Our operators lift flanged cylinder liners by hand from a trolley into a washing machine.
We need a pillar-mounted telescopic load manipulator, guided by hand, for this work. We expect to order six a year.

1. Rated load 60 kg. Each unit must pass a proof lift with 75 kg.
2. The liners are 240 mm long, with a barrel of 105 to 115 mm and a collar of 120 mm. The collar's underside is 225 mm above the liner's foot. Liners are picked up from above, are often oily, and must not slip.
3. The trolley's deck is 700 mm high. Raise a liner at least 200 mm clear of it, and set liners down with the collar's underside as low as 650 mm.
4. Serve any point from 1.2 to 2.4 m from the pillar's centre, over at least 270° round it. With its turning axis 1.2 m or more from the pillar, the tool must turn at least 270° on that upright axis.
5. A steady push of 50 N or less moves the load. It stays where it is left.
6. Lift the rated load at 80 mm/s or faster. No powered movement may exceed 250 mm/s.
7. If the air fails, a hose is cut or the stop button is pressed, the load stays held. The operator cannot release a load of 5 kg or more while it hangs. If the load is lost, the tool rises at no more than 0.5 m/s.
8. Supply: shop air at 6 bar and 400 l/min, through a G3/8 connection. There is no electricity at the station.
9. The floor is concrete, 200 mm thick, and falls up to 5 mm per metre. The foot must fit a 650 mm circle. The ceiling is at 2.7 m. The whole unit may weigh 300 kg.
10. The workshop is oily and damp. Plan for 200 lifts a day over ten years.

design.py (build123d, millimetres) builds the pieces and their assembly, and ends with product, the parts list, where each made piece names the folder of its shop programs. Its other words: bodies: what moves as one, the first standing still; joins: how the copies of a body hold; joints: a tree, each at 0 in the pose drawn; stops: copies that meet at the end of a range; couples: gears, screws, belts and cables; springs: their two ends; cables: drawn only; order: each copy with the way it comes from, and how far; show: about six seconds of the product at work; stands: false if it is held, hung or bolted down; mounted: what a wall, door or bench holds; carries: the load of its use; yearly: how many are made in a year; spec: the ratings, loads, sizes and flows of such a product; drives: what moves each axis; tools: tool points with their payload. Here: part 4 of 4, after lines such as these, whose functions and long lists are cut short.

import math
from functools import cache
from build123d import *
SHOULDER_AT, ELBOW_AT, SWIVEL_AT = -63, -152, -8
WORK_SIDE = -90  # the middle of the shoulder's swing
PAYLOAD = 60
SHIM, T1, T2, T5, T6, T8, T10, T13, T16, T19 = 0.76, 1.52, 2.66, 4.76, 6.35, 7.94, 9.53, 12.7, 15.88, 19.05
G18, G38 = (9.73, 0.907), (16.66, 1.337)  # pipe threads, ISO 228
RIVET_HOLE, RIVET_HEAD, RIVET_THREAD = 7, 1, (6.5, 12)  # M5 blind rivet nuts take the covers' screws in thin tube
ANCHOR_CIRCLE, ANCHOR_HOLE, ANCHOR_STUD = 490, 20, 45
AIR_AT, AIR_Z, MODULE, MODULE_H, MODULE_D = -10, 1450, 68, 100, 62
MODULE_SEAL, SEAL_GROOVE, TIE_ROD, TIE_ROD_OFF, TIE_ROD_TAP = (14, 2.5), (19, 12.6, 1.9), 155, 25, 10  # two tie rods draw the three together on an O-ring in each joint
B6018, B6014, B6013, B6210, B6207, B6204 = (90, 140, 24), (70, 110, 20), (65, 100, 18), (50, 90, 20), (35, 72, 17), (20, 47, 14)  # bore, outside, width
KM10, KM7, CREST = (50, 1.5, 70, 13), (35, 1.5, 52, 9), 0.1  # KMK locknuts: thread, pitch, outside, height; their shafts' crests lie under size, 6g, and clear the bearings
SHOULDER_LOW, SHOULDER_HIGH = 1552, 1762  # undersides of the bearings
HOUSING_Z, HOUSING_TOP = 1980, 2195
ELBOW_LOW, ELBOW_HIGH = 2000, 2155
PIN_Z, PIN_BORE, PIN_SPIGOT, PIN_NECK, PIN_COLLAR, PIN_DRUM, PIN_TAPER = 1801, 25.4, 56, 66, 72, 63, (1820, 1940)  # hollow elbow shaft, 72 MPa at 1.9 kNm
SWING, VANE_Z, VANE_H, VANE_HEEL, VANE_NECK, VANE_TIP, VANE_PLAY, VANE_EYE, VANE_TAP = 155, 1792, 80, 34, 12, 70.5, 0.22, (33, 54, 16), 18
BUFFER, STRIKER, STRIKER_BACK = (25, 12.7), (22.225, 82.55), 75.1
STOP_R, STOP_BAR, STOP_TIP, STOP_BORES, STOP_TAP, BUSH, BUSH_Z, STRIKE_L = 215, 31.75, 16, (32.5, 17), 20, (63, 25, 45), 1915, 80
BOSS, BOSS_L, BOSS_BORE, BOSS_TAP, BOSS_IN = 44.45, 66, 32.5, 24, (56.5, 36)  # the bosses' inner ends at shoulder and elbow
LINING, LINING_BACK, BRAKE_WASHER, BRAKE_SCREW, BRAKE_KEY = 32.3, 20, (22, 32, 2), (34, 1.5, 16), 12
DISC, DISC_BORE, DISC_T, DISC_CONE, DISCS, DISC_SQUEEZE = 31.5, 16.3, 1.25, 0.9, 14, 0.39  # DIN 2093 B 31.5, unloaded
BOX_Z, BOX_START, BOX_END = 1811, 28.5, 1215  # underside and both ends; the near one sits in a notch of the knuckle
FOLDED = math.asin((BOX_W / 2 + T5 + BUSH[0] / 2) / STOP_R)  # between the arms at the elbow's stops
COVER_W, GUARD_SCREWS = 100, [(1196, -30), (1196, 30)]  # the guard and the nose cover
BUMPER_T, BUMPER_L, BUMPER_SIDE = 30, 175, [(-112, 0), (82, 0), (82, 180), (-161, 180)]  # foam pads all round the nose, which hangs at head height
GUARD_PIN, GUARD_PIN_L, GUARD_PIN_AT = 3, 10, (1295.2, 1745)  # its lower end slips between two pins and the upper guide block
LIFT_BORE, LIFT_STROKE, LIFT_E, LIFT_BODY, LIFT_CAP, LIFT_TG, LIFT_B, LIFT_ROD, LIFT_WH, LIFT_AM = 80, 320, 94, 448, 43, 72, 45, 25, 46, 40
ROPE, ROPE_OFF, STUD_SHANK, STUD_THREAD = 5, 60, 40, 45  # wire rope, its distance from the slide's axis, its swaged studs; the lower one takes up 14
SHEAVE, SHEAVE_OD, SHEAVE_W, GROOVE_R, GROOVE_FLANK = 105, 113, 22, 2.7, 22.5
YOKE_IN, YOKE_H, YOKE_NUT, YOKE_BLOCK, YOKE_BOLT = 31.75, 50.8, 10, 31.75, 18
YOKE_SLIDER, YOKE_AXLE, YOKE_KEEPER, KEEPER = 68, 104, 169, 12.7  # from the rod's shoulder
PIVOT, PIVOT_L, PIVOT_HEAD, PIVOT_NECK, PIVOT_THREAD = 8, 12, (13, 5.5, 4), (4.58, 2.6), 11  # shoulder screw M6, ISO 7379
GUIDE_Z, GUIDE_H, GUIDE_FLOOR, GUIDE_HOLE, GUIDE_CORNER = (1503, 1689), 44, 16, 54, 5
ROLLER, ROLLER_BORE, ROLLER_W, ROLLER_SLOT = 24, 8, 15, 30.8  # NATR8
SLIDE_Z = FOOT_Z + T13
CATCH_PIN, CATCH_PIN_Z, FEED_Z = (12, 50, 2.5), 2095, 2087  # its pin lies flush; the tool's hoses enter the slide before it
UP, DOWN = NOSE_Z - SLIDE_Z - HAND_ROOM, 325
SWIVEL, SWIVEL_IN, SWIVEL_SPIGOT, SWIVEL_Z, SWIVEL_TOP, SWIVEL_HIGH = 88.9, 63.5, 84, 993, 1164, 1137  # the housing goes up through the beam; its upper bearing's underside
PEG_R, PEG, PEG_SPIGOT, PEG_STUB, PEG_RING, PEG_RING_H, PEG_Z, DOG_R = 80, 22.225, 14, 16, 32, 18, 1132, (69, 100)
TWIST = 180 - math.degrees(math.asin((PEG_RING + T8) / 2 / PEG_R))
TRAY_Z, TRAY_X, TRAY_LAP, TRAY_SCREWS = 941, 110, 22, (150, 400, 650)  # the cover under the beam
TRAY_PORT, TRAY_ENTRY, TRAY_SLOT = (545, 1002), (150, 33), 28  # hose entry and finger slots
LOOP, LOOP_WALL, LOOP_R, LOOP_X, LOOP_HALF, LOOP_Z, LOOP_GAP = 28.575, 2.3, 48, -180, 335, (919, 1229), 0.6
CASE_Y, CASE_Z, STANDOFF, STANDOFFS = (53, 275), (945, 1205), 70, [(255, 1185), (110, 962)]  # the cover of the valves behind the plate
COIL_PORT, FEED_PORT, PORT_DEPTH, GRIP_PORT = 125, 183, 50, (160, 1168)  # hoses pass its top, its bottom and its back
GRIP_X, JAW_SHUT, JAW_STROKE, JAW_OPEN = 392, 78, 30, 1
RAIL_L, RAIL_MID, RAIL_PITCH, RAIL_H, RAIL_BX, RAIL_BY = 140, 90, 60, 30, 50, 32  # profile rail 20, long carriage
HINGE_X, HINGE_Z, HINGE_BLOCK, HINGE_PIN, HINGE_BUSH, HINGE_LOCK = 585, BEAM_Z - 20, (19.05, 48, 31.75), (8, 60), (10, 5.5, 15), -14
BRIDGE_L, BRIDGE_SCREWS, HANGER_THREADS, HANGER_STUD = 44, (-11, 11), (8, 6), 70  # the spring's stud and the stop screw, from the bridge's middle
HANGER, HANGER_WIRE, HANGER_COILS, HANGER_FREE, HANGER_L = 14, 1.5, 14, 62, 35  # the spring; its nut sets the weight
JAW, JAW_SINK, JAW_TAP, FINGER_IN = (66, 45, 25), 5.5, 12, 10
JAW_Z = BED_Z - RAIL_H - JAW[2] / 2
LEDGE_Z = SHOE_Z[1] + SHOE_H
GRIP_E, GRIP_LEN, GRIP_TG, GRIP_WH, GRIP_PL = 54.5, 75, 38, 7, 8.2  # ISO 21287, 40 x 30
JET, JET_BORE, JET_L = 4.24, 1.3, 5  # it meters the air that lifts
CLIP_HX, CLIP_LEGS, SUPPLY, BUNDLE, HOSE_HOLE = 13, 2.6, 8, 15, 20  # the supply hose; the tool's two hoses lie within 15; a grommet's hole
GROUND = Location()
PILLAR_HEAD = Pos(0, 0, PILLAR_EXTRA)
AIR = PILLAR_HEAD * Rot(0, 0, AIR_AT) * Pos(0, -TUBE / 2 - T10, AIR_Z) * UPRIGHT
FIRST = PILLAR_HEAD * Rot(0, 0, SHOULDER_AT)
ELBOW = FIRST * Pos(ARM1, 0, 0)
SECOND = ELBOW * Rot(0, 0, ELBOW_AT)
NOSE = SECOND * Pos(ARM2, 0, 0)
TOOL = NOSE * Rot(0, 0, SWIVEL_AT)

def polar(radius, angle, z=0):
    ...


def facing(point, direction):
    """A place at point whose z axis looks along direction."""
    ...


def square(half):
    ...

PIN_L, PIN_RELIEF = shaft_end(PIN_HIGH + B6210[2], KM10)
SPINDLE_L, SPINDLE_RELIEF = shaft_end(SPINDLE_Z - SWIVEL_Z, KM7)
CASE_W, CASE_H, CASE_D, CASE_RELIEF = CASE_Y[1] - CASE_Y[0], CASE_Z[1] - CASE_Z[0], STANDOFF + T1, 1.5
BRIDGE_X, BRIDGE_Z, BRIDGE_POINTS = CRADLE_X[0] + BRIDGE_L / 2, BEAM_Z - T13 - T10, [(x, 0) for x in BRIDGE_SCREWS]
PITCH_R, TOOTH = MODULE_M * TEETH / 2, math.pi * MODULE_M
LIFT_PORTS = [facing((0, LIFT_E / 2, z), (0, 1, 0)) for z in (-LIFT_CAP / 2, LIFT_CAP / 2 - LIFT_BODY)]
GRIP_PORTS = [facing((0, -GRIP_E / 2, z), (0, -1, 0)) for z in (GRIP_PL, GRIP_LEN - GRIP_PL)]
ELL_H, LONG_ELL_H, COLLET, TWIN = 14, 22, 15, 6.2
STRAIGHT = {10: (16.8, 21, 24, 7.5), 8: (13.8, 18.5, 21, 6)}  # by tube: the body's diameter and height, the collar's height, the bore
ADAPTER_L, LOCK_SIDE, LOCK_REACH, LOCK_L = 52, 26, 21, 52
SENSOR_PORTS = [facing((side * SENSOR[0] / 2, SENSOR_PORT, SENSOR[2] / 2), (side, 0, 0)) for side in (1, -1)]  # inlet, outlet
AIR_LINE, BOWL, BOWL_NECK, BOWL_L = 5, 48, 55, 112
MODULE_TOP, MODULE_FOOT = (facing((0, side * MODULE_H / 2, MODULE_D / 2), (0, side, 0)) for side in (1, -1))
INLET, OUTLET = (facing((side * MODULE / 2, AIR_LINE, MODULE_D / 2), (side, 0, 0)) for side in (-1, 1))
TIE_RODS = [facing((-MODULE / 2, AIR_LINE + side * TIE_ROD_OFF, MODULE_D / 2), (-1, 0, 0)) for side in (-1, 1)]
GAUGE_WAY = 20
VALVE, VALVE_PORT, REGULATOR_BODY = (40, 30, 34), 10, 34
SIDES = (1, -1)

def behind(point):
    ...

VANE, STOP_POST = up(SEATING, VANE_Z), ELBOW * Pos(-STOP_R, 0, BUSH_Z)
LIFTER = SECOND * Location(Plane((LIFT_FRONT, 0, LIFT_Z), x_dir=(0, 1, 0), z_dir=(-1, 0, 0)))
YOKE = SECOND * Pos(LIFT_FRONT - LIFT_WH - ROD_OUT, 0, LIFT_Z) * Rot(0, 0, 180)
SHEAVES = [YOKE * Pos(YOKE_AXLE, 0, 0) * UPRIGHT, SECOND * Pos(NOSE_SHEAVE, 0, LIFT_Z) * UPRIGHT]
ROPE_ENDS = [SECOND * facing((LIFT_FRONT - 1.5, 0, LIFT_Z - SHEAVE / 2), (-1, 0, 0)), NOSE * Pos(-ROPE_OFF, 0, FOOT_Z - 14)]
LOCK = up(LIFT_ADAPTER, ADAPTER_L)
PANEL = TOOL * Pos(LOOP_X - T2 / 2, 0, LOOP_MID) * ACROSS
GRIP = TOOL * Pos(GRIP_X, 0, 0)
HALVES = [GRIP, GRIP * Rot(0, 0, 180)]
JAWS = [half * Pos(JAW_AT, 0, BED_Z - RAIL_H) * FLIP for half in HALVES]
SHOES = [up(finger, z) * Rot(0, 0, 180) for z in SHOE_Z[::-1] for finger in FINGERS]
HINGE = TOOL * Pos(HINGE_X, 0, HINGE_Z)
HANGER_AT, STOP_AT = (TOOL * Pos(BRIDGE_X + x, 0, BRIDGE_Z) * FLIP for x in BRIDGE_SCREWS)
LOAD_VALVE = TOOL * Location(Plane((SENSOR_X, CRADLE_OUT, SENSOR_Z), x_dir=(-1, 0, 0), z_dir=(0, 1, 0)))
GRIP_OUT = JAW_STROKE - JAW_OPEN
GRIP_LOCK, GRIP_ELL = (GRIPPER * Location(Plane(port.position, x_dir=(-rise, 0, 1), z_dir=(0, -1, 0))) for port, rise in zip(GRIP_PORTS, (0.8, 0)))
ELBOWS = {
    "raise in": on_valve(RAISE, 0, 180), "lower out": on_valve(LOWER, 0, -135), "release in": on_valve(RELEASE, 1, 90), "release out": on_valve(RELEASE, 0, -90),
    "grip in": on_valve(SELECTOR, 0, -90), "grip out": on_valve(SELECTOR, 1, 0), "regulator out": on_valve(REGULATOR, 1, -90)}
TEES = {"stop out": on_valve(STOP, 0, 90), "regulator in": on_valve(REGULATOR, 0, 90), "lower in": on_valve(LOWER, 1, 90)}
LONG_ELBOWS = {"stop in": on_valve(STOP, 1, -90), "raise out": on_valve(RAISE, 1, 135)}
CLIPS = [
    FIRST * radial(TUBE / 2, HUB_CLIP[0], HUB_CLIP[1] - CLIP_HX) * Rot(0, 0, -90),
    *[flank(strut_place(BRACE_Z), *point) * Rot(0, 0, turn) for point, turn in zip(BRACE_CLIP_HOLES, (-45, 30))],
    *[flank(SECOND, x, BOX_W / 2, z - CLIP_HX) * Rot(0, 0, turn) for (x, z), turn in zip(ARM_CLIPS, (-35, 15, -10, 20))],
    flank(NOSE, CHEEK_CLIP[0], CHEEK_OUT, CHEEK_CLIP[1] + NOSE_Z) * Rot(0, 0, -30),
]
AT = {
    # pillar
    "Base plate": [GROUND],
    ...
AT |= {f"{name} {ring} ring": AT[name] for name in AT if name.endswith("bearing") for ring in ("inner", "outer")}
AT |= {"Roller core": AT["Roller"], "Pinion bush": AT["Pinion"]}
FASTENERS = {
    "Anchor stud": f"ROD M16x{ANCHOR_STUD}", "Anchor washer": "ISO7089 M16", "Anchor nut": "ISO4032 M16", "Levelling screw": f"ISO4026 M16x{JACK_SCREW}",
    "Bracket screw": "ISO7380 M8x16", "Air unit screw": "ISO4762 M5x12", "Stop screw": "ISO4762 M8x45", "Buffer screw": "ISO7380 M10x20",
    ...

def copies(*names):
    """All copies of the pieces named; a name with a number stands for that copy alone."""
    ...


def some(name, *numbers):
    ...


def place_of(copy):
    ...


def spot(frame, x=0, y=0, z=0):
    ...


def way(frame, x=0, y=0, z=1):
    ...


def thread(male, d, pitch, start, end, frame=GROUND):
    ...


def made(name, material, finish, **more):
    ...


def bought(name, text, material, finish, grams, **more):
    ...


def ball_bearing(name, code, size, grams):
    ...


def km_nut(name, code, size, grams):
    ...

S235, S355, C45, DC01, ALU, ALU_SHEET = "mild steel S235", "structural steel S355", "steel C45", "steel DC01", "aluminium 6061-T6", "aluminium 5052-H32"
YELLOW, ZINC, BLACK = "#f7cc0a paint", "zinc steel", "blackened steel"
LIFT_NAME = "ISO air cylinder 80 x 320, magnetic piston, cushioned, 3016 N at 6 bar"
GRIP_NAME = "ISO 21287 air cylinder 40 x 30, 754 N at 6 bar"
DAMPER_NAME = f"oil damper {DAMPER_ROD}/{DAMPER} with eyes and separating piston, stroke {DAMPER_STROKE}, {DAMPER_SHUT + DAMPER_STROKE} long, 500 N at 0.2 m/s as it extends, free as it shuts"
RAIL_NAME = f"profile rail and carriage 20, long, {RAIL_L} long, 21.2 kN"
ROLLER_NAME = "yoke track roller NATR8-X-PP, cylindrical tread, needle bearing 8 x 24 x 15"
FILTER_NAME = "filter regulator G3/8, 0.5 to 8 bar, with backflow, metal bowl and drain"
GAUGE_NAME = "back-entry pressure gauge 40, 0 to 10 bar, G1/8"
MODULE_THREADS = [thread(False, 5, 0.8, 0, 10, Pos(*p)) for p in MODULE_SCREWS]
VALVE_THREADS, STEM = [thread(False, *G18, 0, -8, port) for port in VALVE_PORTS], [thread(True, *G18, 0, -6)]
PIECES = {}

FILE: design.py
for entry in (
    *[made(name, S235, YELLOW) for name in (
        "Base plate", "Gusset", "Knuckle disc", "Cheek", "Nose back", "Beam heel", "Beam tip", "Beam pad", "Spine", "Loop handle", "Control plate", "Rail bed", "Tool flange",
        "Bracket pad", "Elbow striker", "Hinge block", "Hanger pad", "Cradle side", "Cradle bridge", "Grip plate")],
    *[made(name, S355, YELLOW) for name in ("Pillar", "Shoulder shaft", "Hub tube", "Backing ring", "Hub head", "Elbow housing", "Tie", "Brace", "Web", "Knuckle", "Second arm", "Beam")],
    *[made(name, S355, YELLOW) for name in ("Lower shoulder seat", "Upper shoulder seat", "Shoulder striker", "Lower elbow seat", "Elbow seat", "Elbow flange", "Elbow stop", "Lift stop", "Swivel housing")],
    *[made(name, DC01, YELLOW) for name in ("Rope cover", "Sheave guard", "Nose cover")],
    *[made(name, ALU_SHEET, YELLOW) for name in ("Valve cover", "Gripper cover")],
    *[made(name, S355, BLACK) for name in ("Shoulder stop", "Swivel spacer")],
    *[made(name, S355, ZINC) for name in ("Slide tube", "Slide foot", "Slide catch", "Swivel post", "Yoke plate", "Damper plate")],
    *[made(name, C45, ZINC) for name in ("Sheave", "Nose axle", "Yoke axle", "Rope keeper", "Finger", "Shoe")],
    *[made(name, C45, BLACK) for name in ("Rack", "Pinion", "Pinion post")],
    made("Brake boss", S235, YELLOW, threads=[thread(False, *BRAKE_SCREW[:2], BOSS_L, BOSS_L - BOSS_TAP)]),
    made("Brake screw", C45, BLACK, threads=[thread(True, *BRAKE_SCREW[:2], 0, BRAKE_SCREW[2])]),
    made("Elbow shaft", S355, YELLOW, threads=[thread(True, *KM10[:2], PIN_RELIEF[3], PIN_L)]),
    made("Spindle", S355, ZINC, threads=[thread(True, *KM7[:2], SPINDLE_RELIEF[3], SPINDLE_L)]),
    made("Yoke block", C45, ZINC, threads=[thread(False, 20, 1.5, 0, YOKE_BLOCK)]),
    made("Cylinder plate", S355, ZINC, threads=[thread(False, 8, 1.25, 0, T16, Pos(0, -SHEAVE / 2))]),
    made("Jaw", C45, BLACK, threads=[thread(False, 8, 1.25, 0, -JAW_TAP, facing((JAW[0] / 2, 0, JAW[2] / 2), (1, 0, 0)))]),
    made("Roller pin", "alloy steel 42CrMo4", BLACK),
    made("Air bracket", S235, "grey paint"),
    made("Cap", ALU, YELLOW),
    made("Guide block", ALU, "anodised aluminium"),
    made("Guide shim", DC01, ZINC),
    *[made(name, "spring steel", "blackened spring steel") for name in ("Swivel spring", "Cradle spring")],
    *[made(name, "phenolic laminate", "brown plastic") for name in ("Brake lining", "Elbow lining", "Swivel collar")],
    *[made(name, "acetal (POM)", "white plastic") for name in ("Yoke slider", "Finger shield")],
    made("Shoe pad", "rubber NBR", "black rubber"),
    {name: {"bought": size} for name, size in FASTENERS.items()},
    ball_bearing("Shoulder bearing", "6018-2RS C3", B6018, 1020),
    ball_bearing("Upper shoulder bearing", "6014-2RS C3", B6014, 600),
    ball_bearing("Lower elbow bearing", "6013-2RS C3", B6013, 440),
    ball_bearing("Elbow bearing", "6210-2RS C3", B6210, 460),
    ball_bearing("Swivel bearing", "6207-2RS C3", B6207, 290),
    ball_bearing("Sheave bearing", "6204-2RS C3", B6204, 110),
    km_nut("Elbow locknut", "KMK 10", KM10, 160),
    km_nut("Swivel locknut", "KMK 7", KM7, 60),
    bought("Shoulder circlip", "shaft circlip DIN 471 70 x 2.5, groove 67 x 2.65", "spring steel", "blackened spring steel", 22, flexible=True),
    bought("Axle circlip", "shaft circlip DIN 471 20 x 1.2, groove 19 x 1.3", "spring steel", "blackened spring steel", 1.3, flexible=True),
    bought("Sheave circlip", "bore circlip DIN 472 47 x 1.75, groove 49.5 x 1.85", "spring steel", "blackened spring steel", 6.5, flexible=True),
    bought("Brake spring", f"disc spring DIN 2093 B, 31.5 x 16.3 x 1.25, 1910 N, stack of {DISCS}, single", "spring steel", "blackened spring steel", 5.6 * DISCS),
    bought("Brake washer", "support ring 22 x 32 x 2, hardened steel, DIN 988", "spring steel", "ground steel", 6.7),
    bought("Axle shim", "shim ring 10 x 16 x 1, steel, DIN 988", "steel", "ground steel", 1),
    bought("Buffer washer", "large or penny washer ISO7093 M10, 30 x 2.5", "steel", ZINC, 12),
    bought("Standoff", f"hexagon standoff M5 x {STANDOFF}, female-female, 8 across flats", "brass", "nickel", 29, threads=[thread(False, 5, 0.8, 0, 12), thread(False, 5, 0.8, STANDOFF, STANDOFF - 12)]),
    bought("Rivet nut", "blind rivet nut M5, flat head, sheet 0.5-3, steel", "steel", ZINC, 2, threads=[thread(False, 5, 0.8, *(-z for z in RIVET_THREAD))]),
    bought("Guard pin", f"slotted spring pin ISO 8752 {GUARD_PIN} x {GUARD_PIN_L}", "spring steel", "blackened spring steel", 0.3),
    bought("Catch pin", f"slotted spring pin ISO 8752 {CATCH_PIN[0]} x {CATCH_PIN[1]}, heavy duty, 104.1 kN", "spring steel", "blackened spring steel", 28),
    bought("Swivel buffer", f"polyurethane bush {PEG_RING} x {PEG_STUB} x {PEG_RING_H}, 90 Shore A", "TPU", "black rubber", 13),
    bought("Swing buffer", f"polyurethane buffer strip {BUFFER[0]} x {BUFFER[1]}, {VANE_H} long, 80 Shore A", "TPU", "black rubber", 30),
    bought("Elbow buffer", f"polyurethane bush {BUSH[0]} x {BUSH[1]} x {BUSH[2]}, 80 Shore A", "TPU", "black rubber", 140),
    bought("Side bumper", f"self-adhesive pad of oil-resistant closed-cell foam, {BUMPER_T} thick, cut to outline", "rubber", "black rubber", 82),
    bought("End bumper", f"self-adhesive pad of oil-resistant closed-cell foam, {BUMPER_L} x {COVER_W} x {BUMPER_T}", "rubber", "black rubber", 37),
    bought("Cap grommet", "push-in rubber grommet, hole 20, panel 3", "rubber", "black rubber", 2, flexible=True),
    bought("Cap plug", "push-in rubber grommet, blind, hole 20, panel 3", "rubber", "black rubber", 2, flexible=True),
    bought("Cover grommet", "push-in rubber grommet, hole 20, panel 1.5", "rubber", "black rubber", 2, flexible=True),
    bought("Grease plug", "push-in rubber grommet, blind, hole 20, panel 1.5", "rubber", "black rubber", 2, flexible=True),
    bought("Slide grommet", "push-in rubber grommet, hole 20, panel 5", "rubber", "black rubber", 2, flexible=True),
    bought("Hose clip", f"nylon P-clip for {SUPPLY} mm tube, M4, natural", "pa6", "white plastic", 1, flexible=True),
    bought("Nose clip", "nylon P-clip for a 15 mm bundle, M4, natural", "pa6", "white plastic", 1, flexible=True),
    bought("Rope stud", "swaged stud terminal M8 for 5 mm wire rope", "stainless steel", "stainless steel", 28, threads=[thread(True, 8, 1.25, 0, STUD_THREAD)]),
    bought("Roller core", ROLLER_NAME, "bearing steel", "ground steel", 9),
    bought("Roller", ROLLER_NAME, "bearing steel", "ground steel", 32),
    bought("Pinion bush", "wrapped composite bush 12 x 14 x 15", "bronze", "bronze", 4),
    bought("Hinge bush", "flanged composite bush 8 x 10 x 5.5, flange 15", "mild steel strip with sintered bronze and PTFE lining", "tin-plated steel", 1.9),
    bought("Rail", RAIL_NAME, "bearing steel", "ground steel", 310),
    bought("Carriage", RAIL_NAME, "bearing steel", "ground steel", 390, threads=[thread(False, 5, 0.8, RAIL_H, RAIL_H - 6, Pos(a * RAIL_BX / 2, b * RAIL_BY / 2)) for a in SIDES for b in SIDES]),
    bought("Lift cylinder", LIFT_NAME, "aluminium", "anodised aluminium", 3630, threads=[
        *[thread(False, 10, 1.5, *ends, Pos(*p)) for p in square(LIFT_TG / 2) for ends in ((0, -16), (-LIFT_BODY, 16 - LIFT_BODY))], *[thread(False, *G38, 0, -10, port) for port in LIFT_PORTS]]),
    bought("Lift piston rod", LIFT_NAME, "chromed steel C45", "chrome", 1990, threads=[thread(True, 20, 1.5, LIFT_WH, LIFT_WH + LIFT_AM)]),
    bought("Damper", DAMPER_NAME, "steel", "black paint", 480),
    bought("Damper rod", DAMPER_NAME, "chromed steel C45", "chrome", 270),
    *[bought(name, f"shoulder screw {PIVOT} x {PIVOT_L}, M6, ISO 7379, 12.9", "alloy steel 12.9", BLACK, 11.9, threads=[thread(True, 6, 1, -PIVOT_NECK[1], -PIVOT_THREAD)]) for name in ("Damper screw", "Cradle stop")],
    bought("Grip cylinder", GRIP_NAME, "aluminium", "aluminium", 414, threads=[
        *[thread(False, 6, 1, GRIP_LEN, GRIP_LEN - 12, Pos(*p)) for p in square(GRIP_TG / 2)], *[thread(False, *G18, 0, -7.5, port) for port in GRIP_PORTS]]),
    bought("Grip piston rod", GRIP_NAME, "stainless steel", "stainless steel", 56, threads=[thread(False, 8, 1.25, GRIP_LEN + GRIP_WH, GRIP_LEN + GRIP_WH - 14)]),
    bought("Grip fitting", "push-in twin elbow G1/8, two 6 mm tubes, with flow control, 10 bar", "brass", "nickel", 22, threads=STEM),
    bought("Grip lock valve", "compact pilot-operated check valve G1/8, 6 mm tube and pilot, 10 bar", "aluminium", "black plastic", 20, threads=STEM),
    bought("Panel elbow", "push-in elbow G1/8, 6 mm tube, 10 bar", "brass", "nickel", 14, threads=STEM),
    bought("Long elbow", "push-in elbow G1/8, long, 8 mm tube, 10 bar", "brass", "nickel", 22, threads=STEM),
    bought("Panel tee", "push-in branch tee G1/8, 6 mm tube, 10 bar", "brass", "nickel", 18, threads=STEM),
    bought("Raise jet", f"press-in orifice insert {JET_BORE} mm for a 4.2 bore", "brass", "brass", 0.5),
    *[bought(name, f"push-in pneumatic fitting G3/8, {d} mm tube, straight, 10 bar", "brass", "nickel", grams, threads=[thread(True, *G38, 0, -8)])
      for name, d, grams in (("Air fitting", 10, 40), ("Outlet fitting", SUPPLY, 34))],
    bought("Gauge fitting", "push-in branch tee, female G1/8, 6 mm tube, 10 bar", "brass", "nickel", 22, threads=[thread(False, *G18, 0, 9)]),
    bought("Breather", "sintered bronze breather G3/8, short", "bronze", "bronze", 20, threads=[thread(True, *G38, 0, -8)]),
    bought("Port adapter", f"pipe extension G3/8 male to female, {ADAPTER_L} long, 16 bar", "brass", "nickel", 125, threads=[thread(True, *G38, 0, -9), thread(False, *G38, ADAPTER_L, ADAPTER_L - 10)]),
    bought("Lock valve", "pilot-operated check valve G3/8 with meter-out throttle and manual release, 8 mm tube, 10 bar", "aluminium", "#4aa8d8 plastic", 110, threads=[thread(True, *G38, 0, -9)]),
    bought("Load valve", "3/2 miniature plunger air valve, normally closed, low force 2 N, 6 mm tube, 8 bar", "PA6", "black plastic", 22),
    bought("Filter regulator", FILTER_NAME, "aluminium", "black paint", 640, threads=[
        *MODULE_THREADS, thread(False, *G38, 0, 10, Pos(0, AIR_LINE)), thread(False, *G18, MODULE_D, MODULE_D - 12, Pos(0, AIR_LINE)), thread(False, BOWL, 2, 0, 15, MODULE_FOOT),
        *[thread(False, 5, 0.8, 0, -TIE_ROD_TAP - 2, rod) for rod in TIE_RODS]]),
    bought("Filter bowl", FILTER_NAME, "aluminium", "black paint", 200, threads=[thread(True, BOWL, 2, 0, 15)]),
    bought("Soft-start valve", "modular soft-start valve G3/8 with free return flow, 10 bar", "aluminium", "black paint", 420, threads=MODULE_THREADS),
    bought("Shut-off valve", "modular lockable 3/2 shut-off and exhaust valve G3/8, 10 bar", "aluminium", "black paint", 480, threads=[*MODULE_THREADS, thread(False, *G38, 0, -10, INLET)]),
    bought("Gauge", GAUGE_NAME, "stainless steel", "chrome", 70, threads=[thread(True, *G18, 0, -9)]),
    bought("Gauge dial", GAUGE_NAME, "aluminium", "white paint", 1.5),
    bought("Button", "push-button head 22 mm for a panel air valve", "PA6", "dark grey plastic", 16, threads=[thread(True, 22, 1, 0, -11)]),
    bought("Stop button", "latching stop-button head 22 mm, turn to release, for a panel air valve", "PA6", "#7a2018 plastic", 18, threads=[thread(True, 22, 1, 0, -11)]),
    bought("Selector", "selector head 22 mm with lever, for a panel air valve", "PA6", "black plastic", 22, threads=[thread(True, 22, 1, 0, -11)]),
    *[bought(name, f"3/2 panel air valve G1/8, normally {rest}, 8 bar", "aluminium", "black plastic", 80, threads=[thread(False, 22, 1, 0, 10), *VALVE_THREADS])
      for name, rest in (("Panel valve", "closed"), ("Stop valve", "open"))],
    bought("Load regulator", "air regulator G1/8, panel mount, range limited to 5 bar", "aluminium", "dark grey paint", 130, threads=[thread(True, 20, 1.5, 0, -16), *VALVE_THREADS]),
):
    PIECES |= entry

GUARD_NUTS, COVER_NUTS = copies("Rivet nut")[:2], copies("Rivet nut")[2:]
ROLLERS = range(1, len(AT["Roller"]) + 1)
JAW_PIECES = ("Carriage", "Jaw", "Rack", "Rack screw", "Finger screw", "Finger", "Finger shield")
BODIES = {
    "pillar": copies("Base plate"),
    "first arm": copies(
        "Hub tube", "Lower shoulder seat", "Upper shoulder seat", "Shoulder striker", "Backing ring", "Hub head", "Tie", "Brace", "Web", "Elbow housing", "Lower elbow seat", "Elbow seat",
        "Elbow stop", "Elbow buffer", "Buffer washer", "Buffer screw", "Brake boss", "Brake lining", "Elbow lining", "Brake washer", "Brake spring", "Brake screw", "Cap", "Cap screw", "Cap plug", "Cap grommet",
        "Shoulder bearing outer ring", "Upper shoulder bearing outer ring", "Lower elbow bearing outer ring", "Elbow bearing outer ring",
        *some("Hose clip", 1, 2, 3), *some("Clip washer", 1, 2, 3), *some("Clip screw", 1, 2, 3)),
    "second arm": copies(
        "Second arm", "Lift stop", "Side bumper", "End bumper", "Elbow shaft", "Knuckle", "Knuckle disc", "Elbow flange", "Elbow striker", "Lower elbow bearing inner ring", "Elbow bearing inner ring", "Elbow locknut", "Rope cover", "Rope cover screw",
        "Cheek", "Nose back", "Sheave guard", "Guard screw", "Nose cover", "Nose cover screw", "Guide block", "Guide shim", "Guide screw", "Roller pin", "Roller core", "Pin set screw",
        "Lift cylinder", "Breather", "Cylinder plate", "Damper plate", "Damper", *some("Damper screw", 1, 2), "Cylinder screw", "Mount screw", "Port adapter", "Lock valve",
        "Guard pin", "Nose axle", "Axle shim", "Sheave bearing inner ring-2", "Axle circlip-2", "Rope stud-1", "Rope lock nut-1", "Nose clip",
        *some("Axle screw", 3, 4), *some("Hose clip", 4, 5, 6, 7), *some("Clip washer", 4, 5, 6, 7, 8), *some("Clip screw", 4, 5, 6, 7, 8), *GUARD_NUTS),
    "yoke": copies(
        "Lift piston rod", "Rod nut", "Yoke block", "Yoke plate", "Yoke bolt", "Yoke nut", "Rope keeper", "Yoke slider", "Yoke axle", "Sheave bearing inner ring-1", "Axle circlip-1", *some("Axle screw", 1, 2),
        "Damper rod", *some("Damper screw", 3, 4)),
    **{body: [f"{name}-{k}" for name in ("Sheave", "Sheave bearing outer ring", "Sheave circlip")] for k, body in ((1, "yoke sheave"), (2, "nose sheave"))},
    **{f"roller {k}": [f"Roller-{k}"] for k in ROLLERS},
    "slide": copies(
        "Slide tube", "Slide foot", "Spindle", "Slide grommet", "Slide catch", "Catch pin", "Swivel post", "Swivel buffer", "Swivel bearing inner ring", "Swivel spacer", "Swivel locknut",
        "Swivel collar", "Collar washer", "Collar screw", "Clamp screw", "Clamp washer", "Swivel spring", "Clamp nut", "Rope stud-2", "Rope lock nut-2", "Rope nut"),
    "tool": copies(
        "Beam", "Swivel housing", "Swivel bearing outer ring", "Tool flange", "Tool screw", "Beam pad", "Beam heel", "Beam tip", "Spine", "Loop handle", "Control plate", "Button", "Stop button", "Selector",
        "Panel valve", "Stop valve", "Load regulator", "Regulator nut", "Gauge-2", "Gauge dial-2", "Gauge fitting", "Panel elbow", "Panel tee", "Long elbow", "Standoff", "Standoff screw",
        "Raise jet", "Valve cover", "Valve cover screw", "Cover grommet", "Gripper cover", "Gripper cover screw", "Grease plug", *COVER_NUTS,
        "Hinge block", "Hinge pin", "Hinge set screw", "Hanger pad", "Cradle stop", "Spring stud", "Cradle spring", "Spring washer", "Spring nut"),
    "cradle": copies(
        "Rail bed", "Cradle side", "Cradle bridge", "Grip plate", "Hinge bush", "Load valve", "Load valve screw", "Rail", "Rail screw", "Pinion post", "Post washer", "Post screw",
        "Grip cylinder", "Grip cylinder screw", "Grip lock valve", "Grip fitting"),
    "outer jaw": copies(
        *[f"{name}-1" for name in JAW_PIECES], *some("Jaw screw", 1, 2, 3, 4), *some("Shoe", 1, 3), *some("Shoe screw", 1, 3), *some("Shoe pad", 1, 2, 5, 6), "Grip piston rod", "Push rod", "Push rod nut"),
    "inner jaw": copies(*[f"{name}-2" for name in JAW_PIECES], *some("Jaw screw", 5, 6, 7, 8), *some("Shoe", 2, 4), *some("Shoe screw", 2, 4), *some("Shoe pad", 3, 4, 7, 8)),
    "pinion": copies("Pinion", "Pinion bush"),
}


def joins(kind, one, *others):
    return [[a, b, kind] for a in copies(one) for b in copies(*others)]


def paired(kind, one, other):
    return [[a, b, kind] for a, b in zip(copies(one), copies(other))]


SHOE_NUMBERS = range(1, len(SHOES) + 1)
JOINS = [  # all welds are MAG; the cheeks are welded on over a spacer, and the elbow's seats are bored before the hub tube goes under its head; one weld fuses these two and their backing ring
    *joins("weld", "Base plate", "Pillar", "Gusset"), *joins("weld", "Pillar", "Gusset", "Shoulder shaft", "Bracket pad"),
    *joins("weld", "Hub tube", "Lower shoulder seat", "Upper shoulder seat", "Shoulder striker", "Brake boss-1", "Backing ring"), *joins("weld", "Hub head", "Backing ring", "Tie", "Brace"),
    *joins("weld", "Elbow housing", "Tie", "Brace", "Lower elbow seat", "Elbow seat", *some("Brake boss", 2, 3)), *joins("weld", "Web", "Tie", "Brace"), *joins("weld", "Brace", "Elbow stop"),
    *joins("weld", "Elbow shaft", "Elbow flange", "Knuckle disc"), *joins("weld", "Knuckle", "Elbow flange", "Knuckle disc", "Second arm"),
    *joins("weld", "Second arm", "Knuckle disc", "Cheek", "Elbow striker", "Lift stop"), *joins("weld", "Cheek", "Nose back"),
    *joins("weld", "Slide foot", "Slide tube", "Spindle", "Swivel post"), *joins("weld", "Swivel housing", "Tool flange"),
    *joins("weld", "Beam", "Beam pad", "Beam heel", "Beam tip", "Hinge block", "Hanger pad"), *joins("weld", "Cradle side", "Rail bed", "Cradle bridge", "Grip plate"),
    *joins("weld", "Spine", "Beam heel", "Loop handle", "Control plate"), *joins("weld", "Loop handle", "Control plate"),
    *joins("press", "Shoulder shaft", "Shoulder bearing inner ring", "Upper shoulder bearing inner ring"),
    *joins("press", "Lower elbow seat", "Lower elbow bearing outer ring"), *joins("press", "Elbow seat", "Elbow bearing outer ring"),
    *joins("press", "Swivel housing", "Swivel bearing outer ring-1"), *paired("press", "Sheave", "Sheave bearing outer ring"), *paired("press", "Cheek", "Guard pin"),
    *paired("press", "Yoke plate", "Yoke slider"), *joins("press", "Pinion", "Pinion bush"), *joins("press", "Catch pin", "Slide tube", "Slide catch"),
    *paired("press", "Cradle side", "Hinge bush"), *paired("press", "Finger", "Finger shield"), *joins("press", "Raise jet", "Panel tee-2"),
    *paired("snap", "Sheave circlip", "Sheave"), *joins("snap", "Axle circlip-1", "Yoke axle"), *joins("snap", "Axle circlip-2", "Nose axle"), *joins("snap", "Shoulder circlip", "Shoulder shaft"),
    *[join for k in SHOE_NUMBERS for join in joins("glue", f"Shoe-{k}", *some("Shoe pad", 2 * k - 1, 2 * k))],
    *joins("glue", "Shoulder stop", "Swing buffer"), *joins("glue", "Swivel post", "Swivel buffer"),
    *paired("glue", "Cheek", "Side bumper"), *joins("glue", "Nose cover", "End bumper-1"), *joins("glue", "Nose back", "End bumper-2"),
    *joins("crimp", "Second arm", *GUARD_NUTS), *joins("crimp", "Beam", *COVER_NUTS),  # pulled until their necks fold behind the wall
]

UPWARD, BELOW, AHEAD, ASTERN = [0, 0, 1], (0, 0, -1), (1, 0, 0), (-1, 0, 0)
SHOULDER_RANGE, ELBOW_RANGE, SWIVEL_RANGE = ([round(mid - half, 1), round(mid + half, 1)] for mid, half in ((WORK_SIDE - SHOULDER_AT, SWING), (-ELBOW_AT, 180 - math.degrees(FOLDED)), (-SWIVEL_AT, TWIST)))
LIFT_RANGE, GRIP_RANGE = [-DOWN, round(UP, 1)], [-JAW_OPEN, GRIP_OUT]
WEIGH_RANGE = [0, round(math.degrees((PIVOT_L - T10) / (HINGE_X - BRIDGE_X - BRIDGE_SCREWS[1] + PIVOT_HEAD[0] / 2)), 2)]
JOINTS = [
    {"name": "shoulder", "type": "hinge", "on": "pillar", "moves": "first arm", "at": spot(PILLAR_HEAD, z=SHOULDER_LOW), "axis": UPWARD, "range": SHOULDER_RANGE, "holds_by": ["Brake lining-1", "Shoulder shaft-1"]},
    {"name": "elbow", "type": "hinge", "on": "first arm", "moves": "second arm", "at": spot(ELBOW, z=ELBOW_LOW), "axis": UPWARD, "range": ELBOW_RANGE, "holds_by": ["Elbow lining-1", "Elbow shaft-1"]},
    {"name": "lift", "type": "slide", "on": "second arm", "moves": "slide", "at": spot(NOSE, z=GUIDE_Z[0]), "axis": UPWARD, "range": LIFT_RANGE},
    # the beam clears the pillar all round once the arms are unfolded
    {"name": "swivel", "type": "hinge", "on": "slide", "moves": "tool", "at": spot(NOSE, z=SWIVEL_Z), "axis": UPWARD, "range": SWIVEL_RANGE, "after": {"elbow": 60},
     "holds_by": ["Swivel collar-1", "Swivel housing-1"]},
    {"name": "weigh", "type": "hinge", "on": "tool", "moves": "cradle", "at": spot(HINGE), "axis": way(TOOL, 0, -1, 0), "range": WEIGH_RANGE, "holds_by": "load"},
    {"name": "grip", "type": "slide", "on": "cradle", "moves": "outer jaw", "at": spot(JAWS[0]), "axis": way(TOOL, 1, 0, 0), "range": GRIP_RANGE},
    {"name": "pinion", "type": "hinge", "on": "cradle", "moves": "pinion", "at": spot(GRIP, z=JAW_Z), "axis": UPWARD},
    {"name": "inner jaw", "type": "slide", "on": "cradle", "moves": "inner jaw", "at": spot(JAWS[1]), "axis": way(TOOL, -1, 0, 0), "range": GRIP_RANGE},
    {"name": "yoke", "type": "slide", "on": "second arm", "moves": "yoke", "at": spot(YOKE), "axis": way(LIFTER), "range": [v / 2 for v in LIFT_RANGE]},
    {"name": "yoke sheave", "type": "hinge", "on": "yoke", "moves": "yoke sheave", "at": spot(SHEAVES[0]), "axis": way(SECOND, 0, -1, 0)},
    {"name": "nose sheave", "type": "hinge", "on": "second arm", "moves": "nose sheave", "at": spot(SHEAVES[1]), "axis": way(SECOND, 0, -1, 0)},
    *[{"name": f"roller {k}", "type": "hinge", "on": "second arm", "moves": f"roller {k}", "at": spot(place), "axis": way(place)} for k, place in zip(ROLLERS, AT["Roller"])],
]
STOP_PAIRS = {
    "shoulder": (SHOULDER_RANGE, ["Shoulder striker-1", "Swing buffer-1"], ["Shoulder striker-1", "Swing buffer-2"]),
    "elbow": (ELBOW_RANGE, ["Elbow striker-2", "Elbow buffer-1"], ["Elbow striker-1", "Elbow buffer-1"]),
    "lift": (LIFT_RANGE, ["Lift piston rod-1", "Lift cylinder-1"], ["Yoke plate-1", "Lift stop-1"]),
    "swivel": (SWIVEL_RANGE, ["Spine-1", "Swivel buffer-1"], ["Spine-1", "Swivel buffer-1"]),
    "weigh": (WEIGH_RANGE, ["Cradle bridge-1", "Hanger pad-1"], ["Cradle bridge-1", "Cradle stop-1"]),
    "grip": (GRIP_RANGE, ["Grip piston rod-1", "Grip cylinder-1"], ["Grip piston rod-1", "Grip cylinder-1"]),
}
COUPLES = [
    {"follows": "yoke", "drive": "lift", "ratio": 0.5, "cable": True},
    {"follows": "pinion", "drive": "grip", "ratio": math.degrees(1 / PITCH_R), "between": ["Pinion-1", "Rack-1"]},
    {"follows": "inner jaw", "drive": "pinion", "ratio": math.radians(PITCH_R), "between": ["Rack-2", "Pinion-1"]},
    *[{"follows": f"roller {k}", "drive": "lift", "ratio": math.degrees(2 / ROLLER), "between": [f"Roller-{k}", "Slide tube-1"], "friction": True} for k in ROLLERS],
]


# Air and rope. There are no electrics: the one supply is shop air, 6 bar and 400 l/min, at the shut-off valve's G3/8 inlet.
#   supply, 8 mm, unbranched: service unit, slack loop round the shoulder, brace, hollow elbow shaft, second arm, loop to the top of the slide, hollow spindle, stop valve
#   stop: the latching button shuts the supply and vents all behind it: the lower and release buttons, the load regulator and the grip selector;
#     then, as with any hose cut or the supply lost, the lock valves hold the lift and the jaws
#   raise, 8 mm coil: jet, load regulator, gauge, raise button, lock valve, lift cylinder; the rated load needs 3.9 bar, and the regulator ends at 5;
#     the jet passes 90 l/min, which lifts the empty tool at 200 mm/s and the rated load at 100; let go, they ease on by 55 to 75 and by 20
#   lower, 6 mm: the lower button alone opens the lock valve, whose throttle lets the load down at 200 mm/s
#   recoil: if the rated load is lost, the trapped air lifts the slide 240, and the dampers hold it to 0.4 m/s
#   grip, 6 mm: the selector shuts the jaws through their lock valve
#   release, 6 mm: with the selector turned back, the release button opens that valve and the jaws, but only through the load valve, which is shut while 2 kg or more hang in them
def at(body, frame, point, direction):
    return [body, spot(frame, *point), way(frame, *direction)]


def through_clip(body, number, sense, d=SUPPLY):
    return at(body, CLIPS[number], (-CLIP_HX, 0, d / 2 + 1.2), (0, sense, 0))


def hose(d, through, finish="#8fc3e0 plastic"):
    return {"d": d, "finish": finish, "through": through}


def bent(frame, corners, radius=20):
    """A hose on the tool: straight runs, and bends of one radius at their corners."""
    points = [Vector(p) for p in corners]
    runs = [(b - a).normalized() for a, b in zip(points, points[1:])]
    line = [at("tool", frame, points[0], runs[0])]
    for corner, before, after in zip(points[1:], runs, runs[1:]):
        lead = radius * math.tan(math.radians(before.get_angle(after)) / 2)
        line += [at("tool", frame, corner - before * lead, before), at("tool", frame, corner + after * lead, after)]
    return line + [at("tool", frame, points[-1], runs[-1])]


def beside_path(path, across, offset):
    """One hose of a bundle: it keeps its offset from the path, at whose end the offset points across."""
    line, heading, across = [], Vector(path[-1][2]), Vector(across)
    for body, point, direction in path[::-1]:
        new = Vector(direction)
        across, heading = across - (heading + new) * (across.dot(new) / (1 + heading.dot(new))), new
        line.insert(0, at(body, GROUND, Vector(point) + across * offset, heading))
    return line


BACK = behind((0, 0))  # across the control plate, up, and behind it


def mouth(name, *ahead, sense=1):
    """Points on the line of a panel fitting's mouth, so far ahead of it; sense is -1 for a tee's other mouth."""
    place = (ELBOWS | TEES | LONG_ELBOWS | {"gauge": AT["Gauge fitting"][0]})[name]
    d, high = (8, LONG_ELL_H) if name in LONG_ELBOWS else (6, GAUGE_WAY if name == "gauge" else ELL_H)
    return [(BACK.inverse() * place * Pos(sense * (COLLET + d + length), 0, high)).position for length in ahead]


def round_sheave(body, frame, angles):
    return [at(body, frame, polar(SHEAVE / 2, a), polar(1, a - 90)) for a in angles]


COIL_R, COIL_TURNS, COIL_FROM, COIL_TO = 60, 4, Vector(1105, 128, 1660), Vector(1225, 128, 1280)
COIL = [
    at("second arm" if k < 2 * COIL_TURNS else "slide", SECOND, COIL_FROM + (COIL_TO - COIL_FROM) * (k / 4 / COIL_TURNS) + Vector(polar(COIL_R, 215 - 90 * k)),
       Vector(polar(2 * math.pi * COIL_R * COIL_TURNS, 125 - 90 * k)) + COIL_TO - COIL_FROM)
    for k in range(4 * COIL_TURNS + 1)]
LAYER, HOSE_OFF = VALVE[2] + ELL_H, 3.3
TO_TOOL = [
    through_clip("second arm", 7, -1, BUNDLE),
    at("second arm", NOSE, (35, 66, 1870), (0.3, 0, 1)),
    at("second arm", NOSE, (100, 40, 1936), (1, -0.2, 0)),
    at("second arm", NOSE, (170, 22, 1872), (0, -0.2, -1)),
    at("second arm", NOSE, (110, 6, 1808), (-1, -0.2, 0)),
    at("second arm", NOSE, (66, -12, 1866), (0.1, -0.1, 1)),
    at("slide", NOSE, (135, -8, 1985), (0, 0, 1)),
    at("slide", NOSE, (45, 0, FEED_Z), (-1, 0, 0)),
    at("slide", NOSE, (22, 0, FEED_Z), (-1, 0, 0)),
    at("slide", NOSE, (-9, 0, FEED_Z - 31), (0, 0, -1)),
    at("slide", NOSE, (0, 0, SLIDE_Z + 40), (0, 0, -1)),
    *bent(BACK, [(0, SWIVEL_Z - 20, -LOOP_X - T2 / 2), (0, 904, -LOOP_X - T2 / 2), (FEED_PORT, 904, PORT_DEPTH), (FEED_PORT, CASE_Z[0] + 6, PORT_DEPTH)], 34)]
FEED, LOWER_LINE = (beside_path(TO_TOOL, way(BACK), offset) for offset in (HOSE_OFF, HOSE_OFF - 7.4))
TO_GRIPPER = [[
    at("tool", TOOL, (100, 134 - 14 * k, 1130), (1, -0.2, -0.3)),
    at("tool", TOOL, (220 - 8 * k, 86 - 6 * k, 1000), (0, -0.2, -1)),
    at("tool", TOOL, (182, 61 - 8 * k, 888 + 4 * k), (-1, -0.7, 0)),
    *[at("tool", TOOL, (TRAY_ENTRY[0], TRAY_ENTRY[1] + HOSE_OFF * (1 - 2 * k), TRAY_Z + z), (0, 0, 1)) for z in (-6, 12)],
] for k in (0, 1)]
CABLES = [
    {"d": ROPE, "finish": "zinc steel", "through": [
        at("second arm", ROPE_ENDS[0], (0, 0, STUD_THREAD + STUD_SHANK), (0, 0, 1)),
        *round_sheave("yoke", YOKE * Pos(YOKE_AXLE, 0, 0) * Rot(-90, 0, 0), (90, 45, 0, -45, -90)),
        *round_sheave("second arm", SHEAVES[1], (90, 45, 0)),
        at("slide", ROPE_ENDS[1], (0, 0, STUD_THREAD + STUD_SHANK), (0, 0, -1))]},
    hose(SUPPLY, [
        at("pillar", AT["Outlet fitting"][0], (0, 0, STRAIGHT[SUPPLY][2]), (0, 0, 1)),
        at("pillar", PILLAR_HEAD, (-84, 50, 1446), (0.45, 1, -0.4)),
        at("pillar", PILLAR_HEAD, (-48, 98, 1340), (0, 0, -1)),
        at("pillar", PILLAR_HEAD, (0, 108, 1290), (1, 0, 0)),  # this bight lets the hose wind once round the hub
        at("pillar", PILLAR_HEAD, (48, 104, 1345), (0, 0, 1)),
        at("first arm", PILLAR_HEAD, (65, 100, 1700), (0.2, -0.3, 1)),
        through_clip("first arm", 0, -1),
        at("first arm", FIRST, (150, 85, 1776), (1, 0.5, 0)),
        at("first arm", FIRST, (285, 148, 1790), (1, 0.4, 0.3)),
        at("first arm", FIRST, (362, 160, 1895), (0.25, -0.2, 1)),
        at("first arm", FIRST, (385, 66, 2042), (0.15, -0.9, 1)),
        at("first arm", FIRST, (405, 0, 2076), (0.5, -1, 0)),
        through_clip("first arm", 1, 1),
        at("first arm", FIRST, (580, -66, 1980), (1, 0, 0)),
        through_clip("first arm", 2, 1),
        at("first arm", FIRST, (850, -62, 2145), (1, 0.3, 1.8)),
        at("first arm", FIRST, (940, -12, 2272), (1, 0.3, 0.2)),
        at("first arm", ELBOW, (0, 0, HOUSING_TOP + 12), (0, 0, -1)),
        at("second arm", SECOND, (0, 0, PIN_Z + 10), (0, 0, -1)),
        at("second arm", SECOND, (12, 38, PIN_Z - 26), (0.4, 1, 0)),
        at("second arm", SECOND, (42, 68, BOX_Z), (1, 0, 1)),
        through_clip("second arm", 3, -1),
        at("second arm", SECOND, (250, 58, 1902), (1, 0, 0)),
        through_clip("second arm", 4, -1),
        at("second arm", SECOND, (585, 58, 1826), (1, 0, 0)),
        through_clip("second arm", 5, -1),
        at("second arm", SECOND, (975, 58, 1888), (1, 0, 0)),
        through_clip("second arm", 6, -1),
        at("second arm", SECOND, (1126, 60, 1854), (1, 0.2, -0.42)),
        at("second arm", SECOND, (1245, 73, 1780), (1, 0, -0.55)),
        *FEED, *bent(BACK, mouth("stop in", 10, 0))]),
    hose(6, [
        at("second arm", LOCK, (0, 0, LOCK_L), (0, 0, 1)), at("second arm", SECOND, (1144, 22, 1698), (0.7, 1, 0)), at("second arm", SECOND, (1195, 59, 1728), (1, 0.15, 0.45)),
        at("second arm", SECOND, (1280, 60, 1753), (1, 0, 0.4)), *LOWER_LINE, *bent(BACK, [(FEED_PORT, 980, PORT_DEPTH - 4), (FEED_PORT, 1032, PORT_DEPTH - 4), *mouth("lower out", 0)])]),
    hose(8, [
        at("second arm", LOCK, (LOCK_REACH, 0, LOCK_SIDE), (1, 0, 0)), at("second arm", SECOND, (1070, 30, 1712), (-0.3, 1, -1)), *COIL,
        *bent(BACK, [(COIL_PORT, CASE_Z[1] + 8, PORT_DEPTH), (COIL_PORT, 1179, PORT_DEPTH), *mouth("raise out", 43.5, 0)], 25)]),
    *[hose(6, bent(BACK, corners), "black plastic") for corners in (
        [*mouth("stop out", 0, 28), *mouth("lower in", 28, 0)],
        [*mouth("lower in", 0, sense=-1), *mouth("release in", 0)],
        [*mouth("stop out", 0, 66, sense=-1), *mouth("regulator in", 39, 0, sense=-1)],
        [*mouth("regulator in", 0, 22), *mouth("grip in", 22, 0)],
        [*mouth("regulator out", 0, 25), *mouth("gauge", 52, 0, sense=-1)],
        [*mouth("gauge", 0, 46), *mouth("raise in", 25, 0)])],
    hose(6, [
        *bent(BACK, [*mouth("release out", 0, 20), (259, 957, LAYER), (259, GRIP_PORT[1], LAYER), *[(GRIP_PORT[0] + HOSE_OFF, GRIP_PORT[1], z) for z in (LAYER, CASE_D + 10)]], 19), *TO_GRIPPER[0],
        at("cradle", LOAD_VALVE * SENSOR_PORTS[0], (0, 0, 5), BELOW)], "black plastic"),
    hose(6, [
        at("cradle", LOAD_VALVE * SENSOR_PORTS[1], (0, 0, 5), UPWARD), at("cradle", TOOL, (470, 39, 1008), AHEAD), at("cradle", GRIP_ELL, (COLLET + 6, -TWIN, ELL_H), ASTERN)], "black plastic"),
    hose(6, [
        *bent(BACK, [*mouth("grip out", 0), *[(GRIP_PORT[0] - HOSE_OFF, GRIP_PORT[1], z) for z in (LAYER, CASE_D + 10)]], 19), *TO_GRIPPER[1],
        at("tool", TOOL, (153, 36, 998), (0.3, 0.3, 1)), *[at("cradle", TOOL, (x, 46, 1022), AHEAD) for x in (195, 615)], at("cradle", GRIP_LOCK, (COLLET + 6, TWIN, ELL_H), ASTERN)], "black plastic"),
    hose(6, [
        at("cradle", GRIP_ELL, (COLLET + 6, TWIN, ELL_H), AHEAD), at("cradle", TOOL, (581, 39, 999), UPWARD), at("cradle", TOOL, (601, 38, 1019), AHEAD),
        at("cradle", GRIP_LOCK, (COLLET + 6, -TWIN, ELL_H), ASTERN)], "black plastic"),
]


def put(names, travel=30, side=(0, 0, 1), frame=None):
    """Steps that bring copies in from a side of their own, or of frame; those that come the same way go together."""
    steps = {}
    for copy in copies(*[names] if isinstance(names, str) else names):
        steps.setdefault(tuple(way(frame or place_of(copy), *side)), []).append(copy)
    return [{"put": group, "from": list(direction), "travel": travel} for direction, group in steps.items()]


def group(name, first, *steps):
    return [{"group": name, "steps": [{"put": copies(*[first] if isinstance(first, str) else first)}, *[step for run in steps for step in run]]}]


def bring(name, frame, side, travel):
    return [{"put": [f"@{name}"], "from": way(frame, *side), "travel": travel}]


def rings(name, k):
    return [f"{name} {ring} ring-{k}" for ring in ("inner", "outer")]


def sheave_steps(k, axle):
    return group(f"sheave {k}", f"Sheave-{k}", put(rings("Sheave bearing", k)), put(f"Sheave circlip-{k}"), put(axle, 80, BELOW), put(f"Axle circlip-{k}", 60))


def guide_steps(k):
    pins = range(4 * k - 3, 4 * k + 1)
    rollers = [put([f"Roller core-{n}", f"Roller-{n}"], 40, (0, 1, 0)) for pin in pins for n in (2 * pin - 1, 2 * pin)]
    return group(f"guide {k}", f"Guide block-{k}", *rollers, put(some("Roller pin", *pins), 90), put(some("Pin set screw", *pins)))


def rope_end(k):
    return [*group(f"rope end {k}", f"Rope stud-{k}", put(f"Rope lock nut-{k}", 40, BELOW)), *bring(f"rope end {k}", ROPE_ENDS[k - 1], UPWARD, 40)]


def rail_steps(k):
    """The carriage is run along to uncover each screw."""
    near, middle, far = (4, 5, 6) if k == 1 else (1, 2, 3)
    under = [step | {"aside": {f"Carriage-{k}": [run * v for v in way(HALVES[k - 1], *AHEAD)]}} for n, run in ((near, 12), (middle, -42)) for step in put(f"Rail screw-{n}", 60)]
    return [*put([f"Rail-{k}", f"Carriage-{k}"], 80), *put(f"Rail screw-{far}", 60), *under]

def brake_steps(k, lining_copy):
    return put(lining_copy, 90, BELOW) + [step for name in (f"Brake washer-{2 * k - 1}", f"Brake spring-{k}", f"Brake washer-{2 * k}", f"Brake screw-{k}") for step in put(name, 70)]


def cap_steps(k, grommet_name):
    return [*group(f"cap {k}", f"Cap-{k}", put(grommet_name, 10)), *bring(f"cap {k}", GROUND, UPWARD, 30), *put(some("Cap screw", *range(3 * k - 2, 3 * k + 1)))]


ORDER = [
    {"put": ["Base plate-1"]}, *put("Pillar"), *put("Gusset", 200, AHEAD), *put("Shoulder shaft", 40), *put("Bracket pad"),
    *put("Levelling screw", 40), *put("Anchor stud", 60), *put("Anchor washer", 40), *put("Anchor nut", 40),
    *put(rings("Shoulder bearing", 1), 280), *put(rings("Upper shoulder bearing", 1), 70), *put("Shoulder circlip", 50),
    *group("hub", "Hub tube", put("Lower shoulder seat", 60, BELOW), put("Upper shoulder seat", 130), put("Shoulder striker", 100), put("Brake boss-1", 60), put("Backing ring")),
    *group("housing", "Elbow housing", put(["Lower elbow seat", "Elbow seat"], 70, BELOW), put(some("Brake boss", 2, 3), 60)),
    *group("brace", "Brace", put("Elbow stop", 140, BELOW)),
    *group("first arm", "Hub head", bring("brace", AT["Brace"][0], AHEAD, 80), put("Tie", 80, AHEAD), put("Web", 80), bring("housing", FIRST, AHEAD, 80), bring("hub", GROUND, BELOW, 30),
           put(rings("Lower elbow bearing", 1), 70, BELOW), put(rings("Elbow bearing", 1), 60), put("Elbow buffer", 60, BELOW), put("Buffer washer"), put("Buffer screw")),
    *bring("first arm", GROUND, UPWARD, 300), *group("vane", "Shoulder stop", put("Swing buffer", 15)),
    {"put": ["@vane"], "path": [[3 * v for v in way(VANE, *ASTERN)], [0, 0, 450]]}, *put("Stop screw", 470),
    *brake_steps(1, "Brake lining"), *cap_steps(1, "Cap plug"),
    *sheave_steps(1, "Yoke axle"), *sheave_steps(2, "Nose axle"), *guide_steps(1), *guide_steps(2),
    *group("lift unit", ["Lift cylinder", "Lift piston rod"], put("Breather"), put("Cylinder plate", 300, BELOW), put("Damper plate"), put("Cylinder screw", 40),
           rope_end(1), put("Rod nut", 50), put("Yoke block", 50), put("Yoke plate-1", 30, BELOW), put("Rope keeper", 40),
           bring("sheave 1", SHEAVES[0], UPWARD, 60), put("Yoke plate-2"), put("Yoke bolt", 60), put("Yoke nut"), put(some("Axle screw", 1, 2)), put("Yoke slider"),
           *[put([f"Damper-{k}", f"Damper rod-{k}"], 40, UPWARD, GROUND) for k in (1, 2)], put("Damper screw")),
    *group("second arm", "Elbow flange", put("Elbow shaft", 200), put("Knuckle", 200, BELOW), put("Knuckle disc", 40, BELOW), put("Second arm", 60, AHEAD), put("Lift stop", 120),
           put("Cheek-1", 30, BELOW), put("Cheek-2"), put("Nose back", 80, BELOW), put("Elbow striker"), put(GUARD_NUTS), put("Guard pin"),
           bring("lift unit", SECOND, AHEAD, 1150), put("Mount screw"), put("Rope cover"), put("Rope cover screw"), put("Port adapter", 40), put("Lock valve"),
           bring("sheave 2", SECOND, AHEAD, 240), put("Axle shim", 200, AHEAD, SECOND), put(some("Axle screw", 3, 4)),
           bring("guide 1", SECOND, AHEAD, 130), bring("guide 2", SECOND, AHEAD, 130), put("Guide shim", 130, AHEAD, SECOND), put("Guide screw")),
    *bring("second arm", GROUND, BELOW, 250), *put("Elbow locknut", 40), *brake_steps(2, "Elbow lining-1"), *brake_steps(3, "Elbow lining-2"), *cap_steps(2, "Cap grommet"),
    *group("slide", "Slide foot", put("Spindle"), put("Slide tube"), put("Swivel post", 30, BELOW), put("Swivel buffer", 30, BELOW),
           group("collar", "Swivel collar", put("Clamp washer-1", 10, BELOW), put("Clamp screw", 60), put("Clamp washer-2", 40), put("Swivel spring", 40), put("Clamp washer-3"), put("Clamp nut")),
           bring("collar", GROUND, BELOW, 200), put("Collar washer"), put("Collar screw")),
    *bring("slide", GROUND, BELOW, 640), *rope_end(2), *put("Rope nut"),
    *put("Nose cover", 400, UPWARD, GROUND), *put("Nose cover screw"), *put("Slide grommet", 12), *put("Slide catch", 40), *put("Catch pin", 60), *put("Sheave guard", 250), *put("Guard screw"),
    *put("Side bumper-1", 50, BELOW), *put("Side bumper-2", 50), *put("End bumper", 50, BELOW),
    *group("swivel", "Swivel housing", put("Tool flange", 170), put(rings("Swivel bearing", 1), 30, BELOW)),
    *group("handle", "Loop handle", put("Control plate", 40, BELOW)),
    *group("grip cylinder", ["Grip cylinder", "Grip piston rod"], put(["Grip lock valve", "Grip fitting"])),
    *group("push rod", "Push rod", put("Push rod nut", 30, BELOW)),
    *group("pinion", "Pinion", put("Pinion bush")),
    *group("cradle", "Cradle side-1", put("Rail bed", 30, (0, -1, 0)), put("Cradle bridge", 30, (0, -1, 0)), put("Cradle side-2"), put("Grip plate"), put("Hinge bush", 10),
           bring("grip cylinder", TOOL, AHEAD, 50), put("Grip cylinder screw"), rail_steps(1), rail_steps(2), bring("push rod", TOOL, ASTERN, 20),
           [{"put": ["Jaw-1"], "path": [[14 * v for v in way(TOOL, *ASTERN)], [0, 0, -60]]}], put("Jaw-2"), put("Jaw screw", 40), put("Finger", 40, BELOW),
           put("Rack", 40, (0, 1, 0)), put("Rack screw", 40), put("Finger screw", 50), put("Pinion post", 70),
           bring("pinion", GROUND, BELOW, 40), put("Post washer"), put("Post screw", 70), put("Finger shield", 290, BELOW), put("Load valve"), put("Load valve screw")),
    *group("jet tee", "Panel tee-2", put("Raise jet", 10, BELOW)),
    *group("tool", "Beam", put("Beam pad", 30, BELOW), put("Beam heel", 30, BELOW), put("Beam tip"), put(["Hinge block", "Hanger pad"], 30, BELOW), put("Spine", 30, ASTERN), bring("handle", TOOL, ASTERN, 40),
           bring("swivel", GROUND, BELOW, 180), put("Tool screw"), put(COVER_NUTS),
           bring("cradle", GROUND, BELOW, 100), put("Hinge pin", 70), put("Hinge set screw", 15), put("Cradle stop"), put("Spring stud"), put("Cradle spring", 60), put("Spring washer"), put("Spring nut"),
           group("cover", "Gripper cover", put(["Cover grommet-4", "Grease plug"], 10)), bring("cover", GROUND, BELOW, 400), put("Gripper cover screw"),
           *[group(f"shoe {k}", f"Shoe-{k}", put(some("Shoe pad", 2 * k - 1, 2 * k), 6)) + bring(f"shoe {k}", GROUND, BELOW, 120) + put(f"Shoe screw-{k}") for k in SHOE_NUMBERS],
           put(["Panel valve", "Stop valve"], 50), put(["Button", "Stop button", "Selector"]), put("Load regulator", 50), put("Regulator nut", 50), put(["Gauge-2", "Gauge dial-2"]), put("Gauge fitting"),
           put(["Panel elbow", *some("Panel tee", 1, 3), "Long elbow"]), bring("jet tee", PANEL, UPWARD, 30), put("Standoff"), put("Standoff screw"),
           group("valve cover", "Valve cover", put(some("Cover grommet", 1, 2, 3), 10)), bring("valve cover", TOOL, AHEAD, 90), put("Valve cover screw")),
    *put(rings("Swivel bearing", 2), 180, BELOW), *put("Swivel spacer", 170, BELOW), *bring("tool", GROUND, BELOW, 280), *put("Swivel locknut"),
    *group("soft start", "Soft-start valve", put("Module seal-1", 10)), *group("shut-off", "Shut-off valve", put("Module seal-2", 10)),
    *group("service unit", ["Filter regulator", "Filter bowl"], put("Tie rod"), bring("soft start", AIR, ASTERN, TIE_ROD), bring("shut-off", AIR, ASTERN, TIE_ROD), put("Tie rod washer"), put("Tie rod nut"),
           put("Air bracket", 40, BELOW), put("Air unit screw"), put(["Air fitting", "Outlet fitting"]), put(["Gauge-1", "Gauge dial-1"])),
    *bring("service unit", AIR, UPWARD, 60), *put("Bracket screw"), *put(["Hose clip", "Nose clip"], 15), *put("Clip washer", 15), *put("Clip screw", 15),
]

LIFT_PUSH, LIFT_FORCE = 2513, 1200  # the cylinder's push at the load regulator's 5 bar; half of it, less the sheaves' friction; its brake is the lock valve
GRIP_FORCE = 680  # the grip cylinder's pull at 6 bar; it pushes to close
product = {
    "name": "Pillar manipulator with two swinging arms and a telescopic lift, 60 kg",
    "yearly": 6,
    "pieces": PIECES,
    "bodies": BODIES,
    "joins": JOINS,
    "joints": JOINTS,
    "stops": [{"joint": joint, "at": end, "between": pair} for joint, (ends, *pairs) in STOP_PAIRS.items() for end, pair in zip(ends, pairs)],
    "couples": COUPLES,
    "springs": [{"copy": "Cradle spring-1", "from": ["cradle", spot(HANGER_AT)], "to": ["tool", spot(HANGER_AT, z=HANGER_L)]}],
    "drives": [
        {"joint": "lift", "by": ["Lift cylinder-1", "Lift piston rod-1"], "rated": LIFT_FORCE, "peak": LIFT_FORCE, "speed": 200, "brake": True},
        {"joint": "grip", "by": ["Grip cylinder-1", "Grip piston rod-1"], "rated": GRIP_FORCE, "peak": 750, "speed": 50},
    ],
    "tools": [{"on": "Shoe-1", "at": spot(GRIP, z=LEDGE_Z), "payload_kg": PAYLOAD}],
    "cables": CABLES,
    "order": ORDER,
    "show": [
        {"move": {"grip": GRIP_OUT, "lift": 150}, "seconds": 1},
        {"move": {"lift": -10}, "seconds": 0.8},
        {"move": {"grip": 10}, "seconds": 0.5},
        {"move": {"weigh": WEIGH_RANGE[1]}, "seconds": 0.1},
        {"move": {"lift": 215}, "seconds": 2.5},
        {"move": {"elbow": 85, "shoulder": 55, "swivel": 70}, "seconds": 2},
        {"move": {"lift": -90}, "seconds": 1.7},
        {"move": {"weigh": 0}, "seconds": 0.1},
        {"move": {"grip": GRIP_OUT}, "seconds": 0.5},
    ],
    "carries": [{"on": ["Shoe-1", "Shoe-2"], "newtons": round(9.81 * PAYLOAD)}],
    "stands": False,
    "mounted": copies("Base plate", "Anchor stud"),  # the studs are bonded 125 deep in the concrete, and drawn above the floor only
    "spec": {
        "grams": 257000,
        "mates": [["Base plate-1", f"PCD {ANCHOR_CIRCLE}"]],
        "work": [
            {"drive": "yoke", "by": "fluid", "out": "lift", "travel": round(UP + DOWN), "newtons": round(9.81 * PAYLOAD), "rated": LIFT_PUSH},
            {"drive": "grip", "by": "fluid", "out": "inner jaw", "travel": JAW_STROKE, "newtons": 300, "rated": GRIP_FORCE},
        ],
        "flows": [{"of": "air", "bar": 6, "in": spot(AT["Air fitting"][0], z=STRAIGHT[10][1]), "out": spot(AT["Outlet fitting"][0], z=STRAIGHT[SUPPLY][1]), "bore": 6}],
    },
}
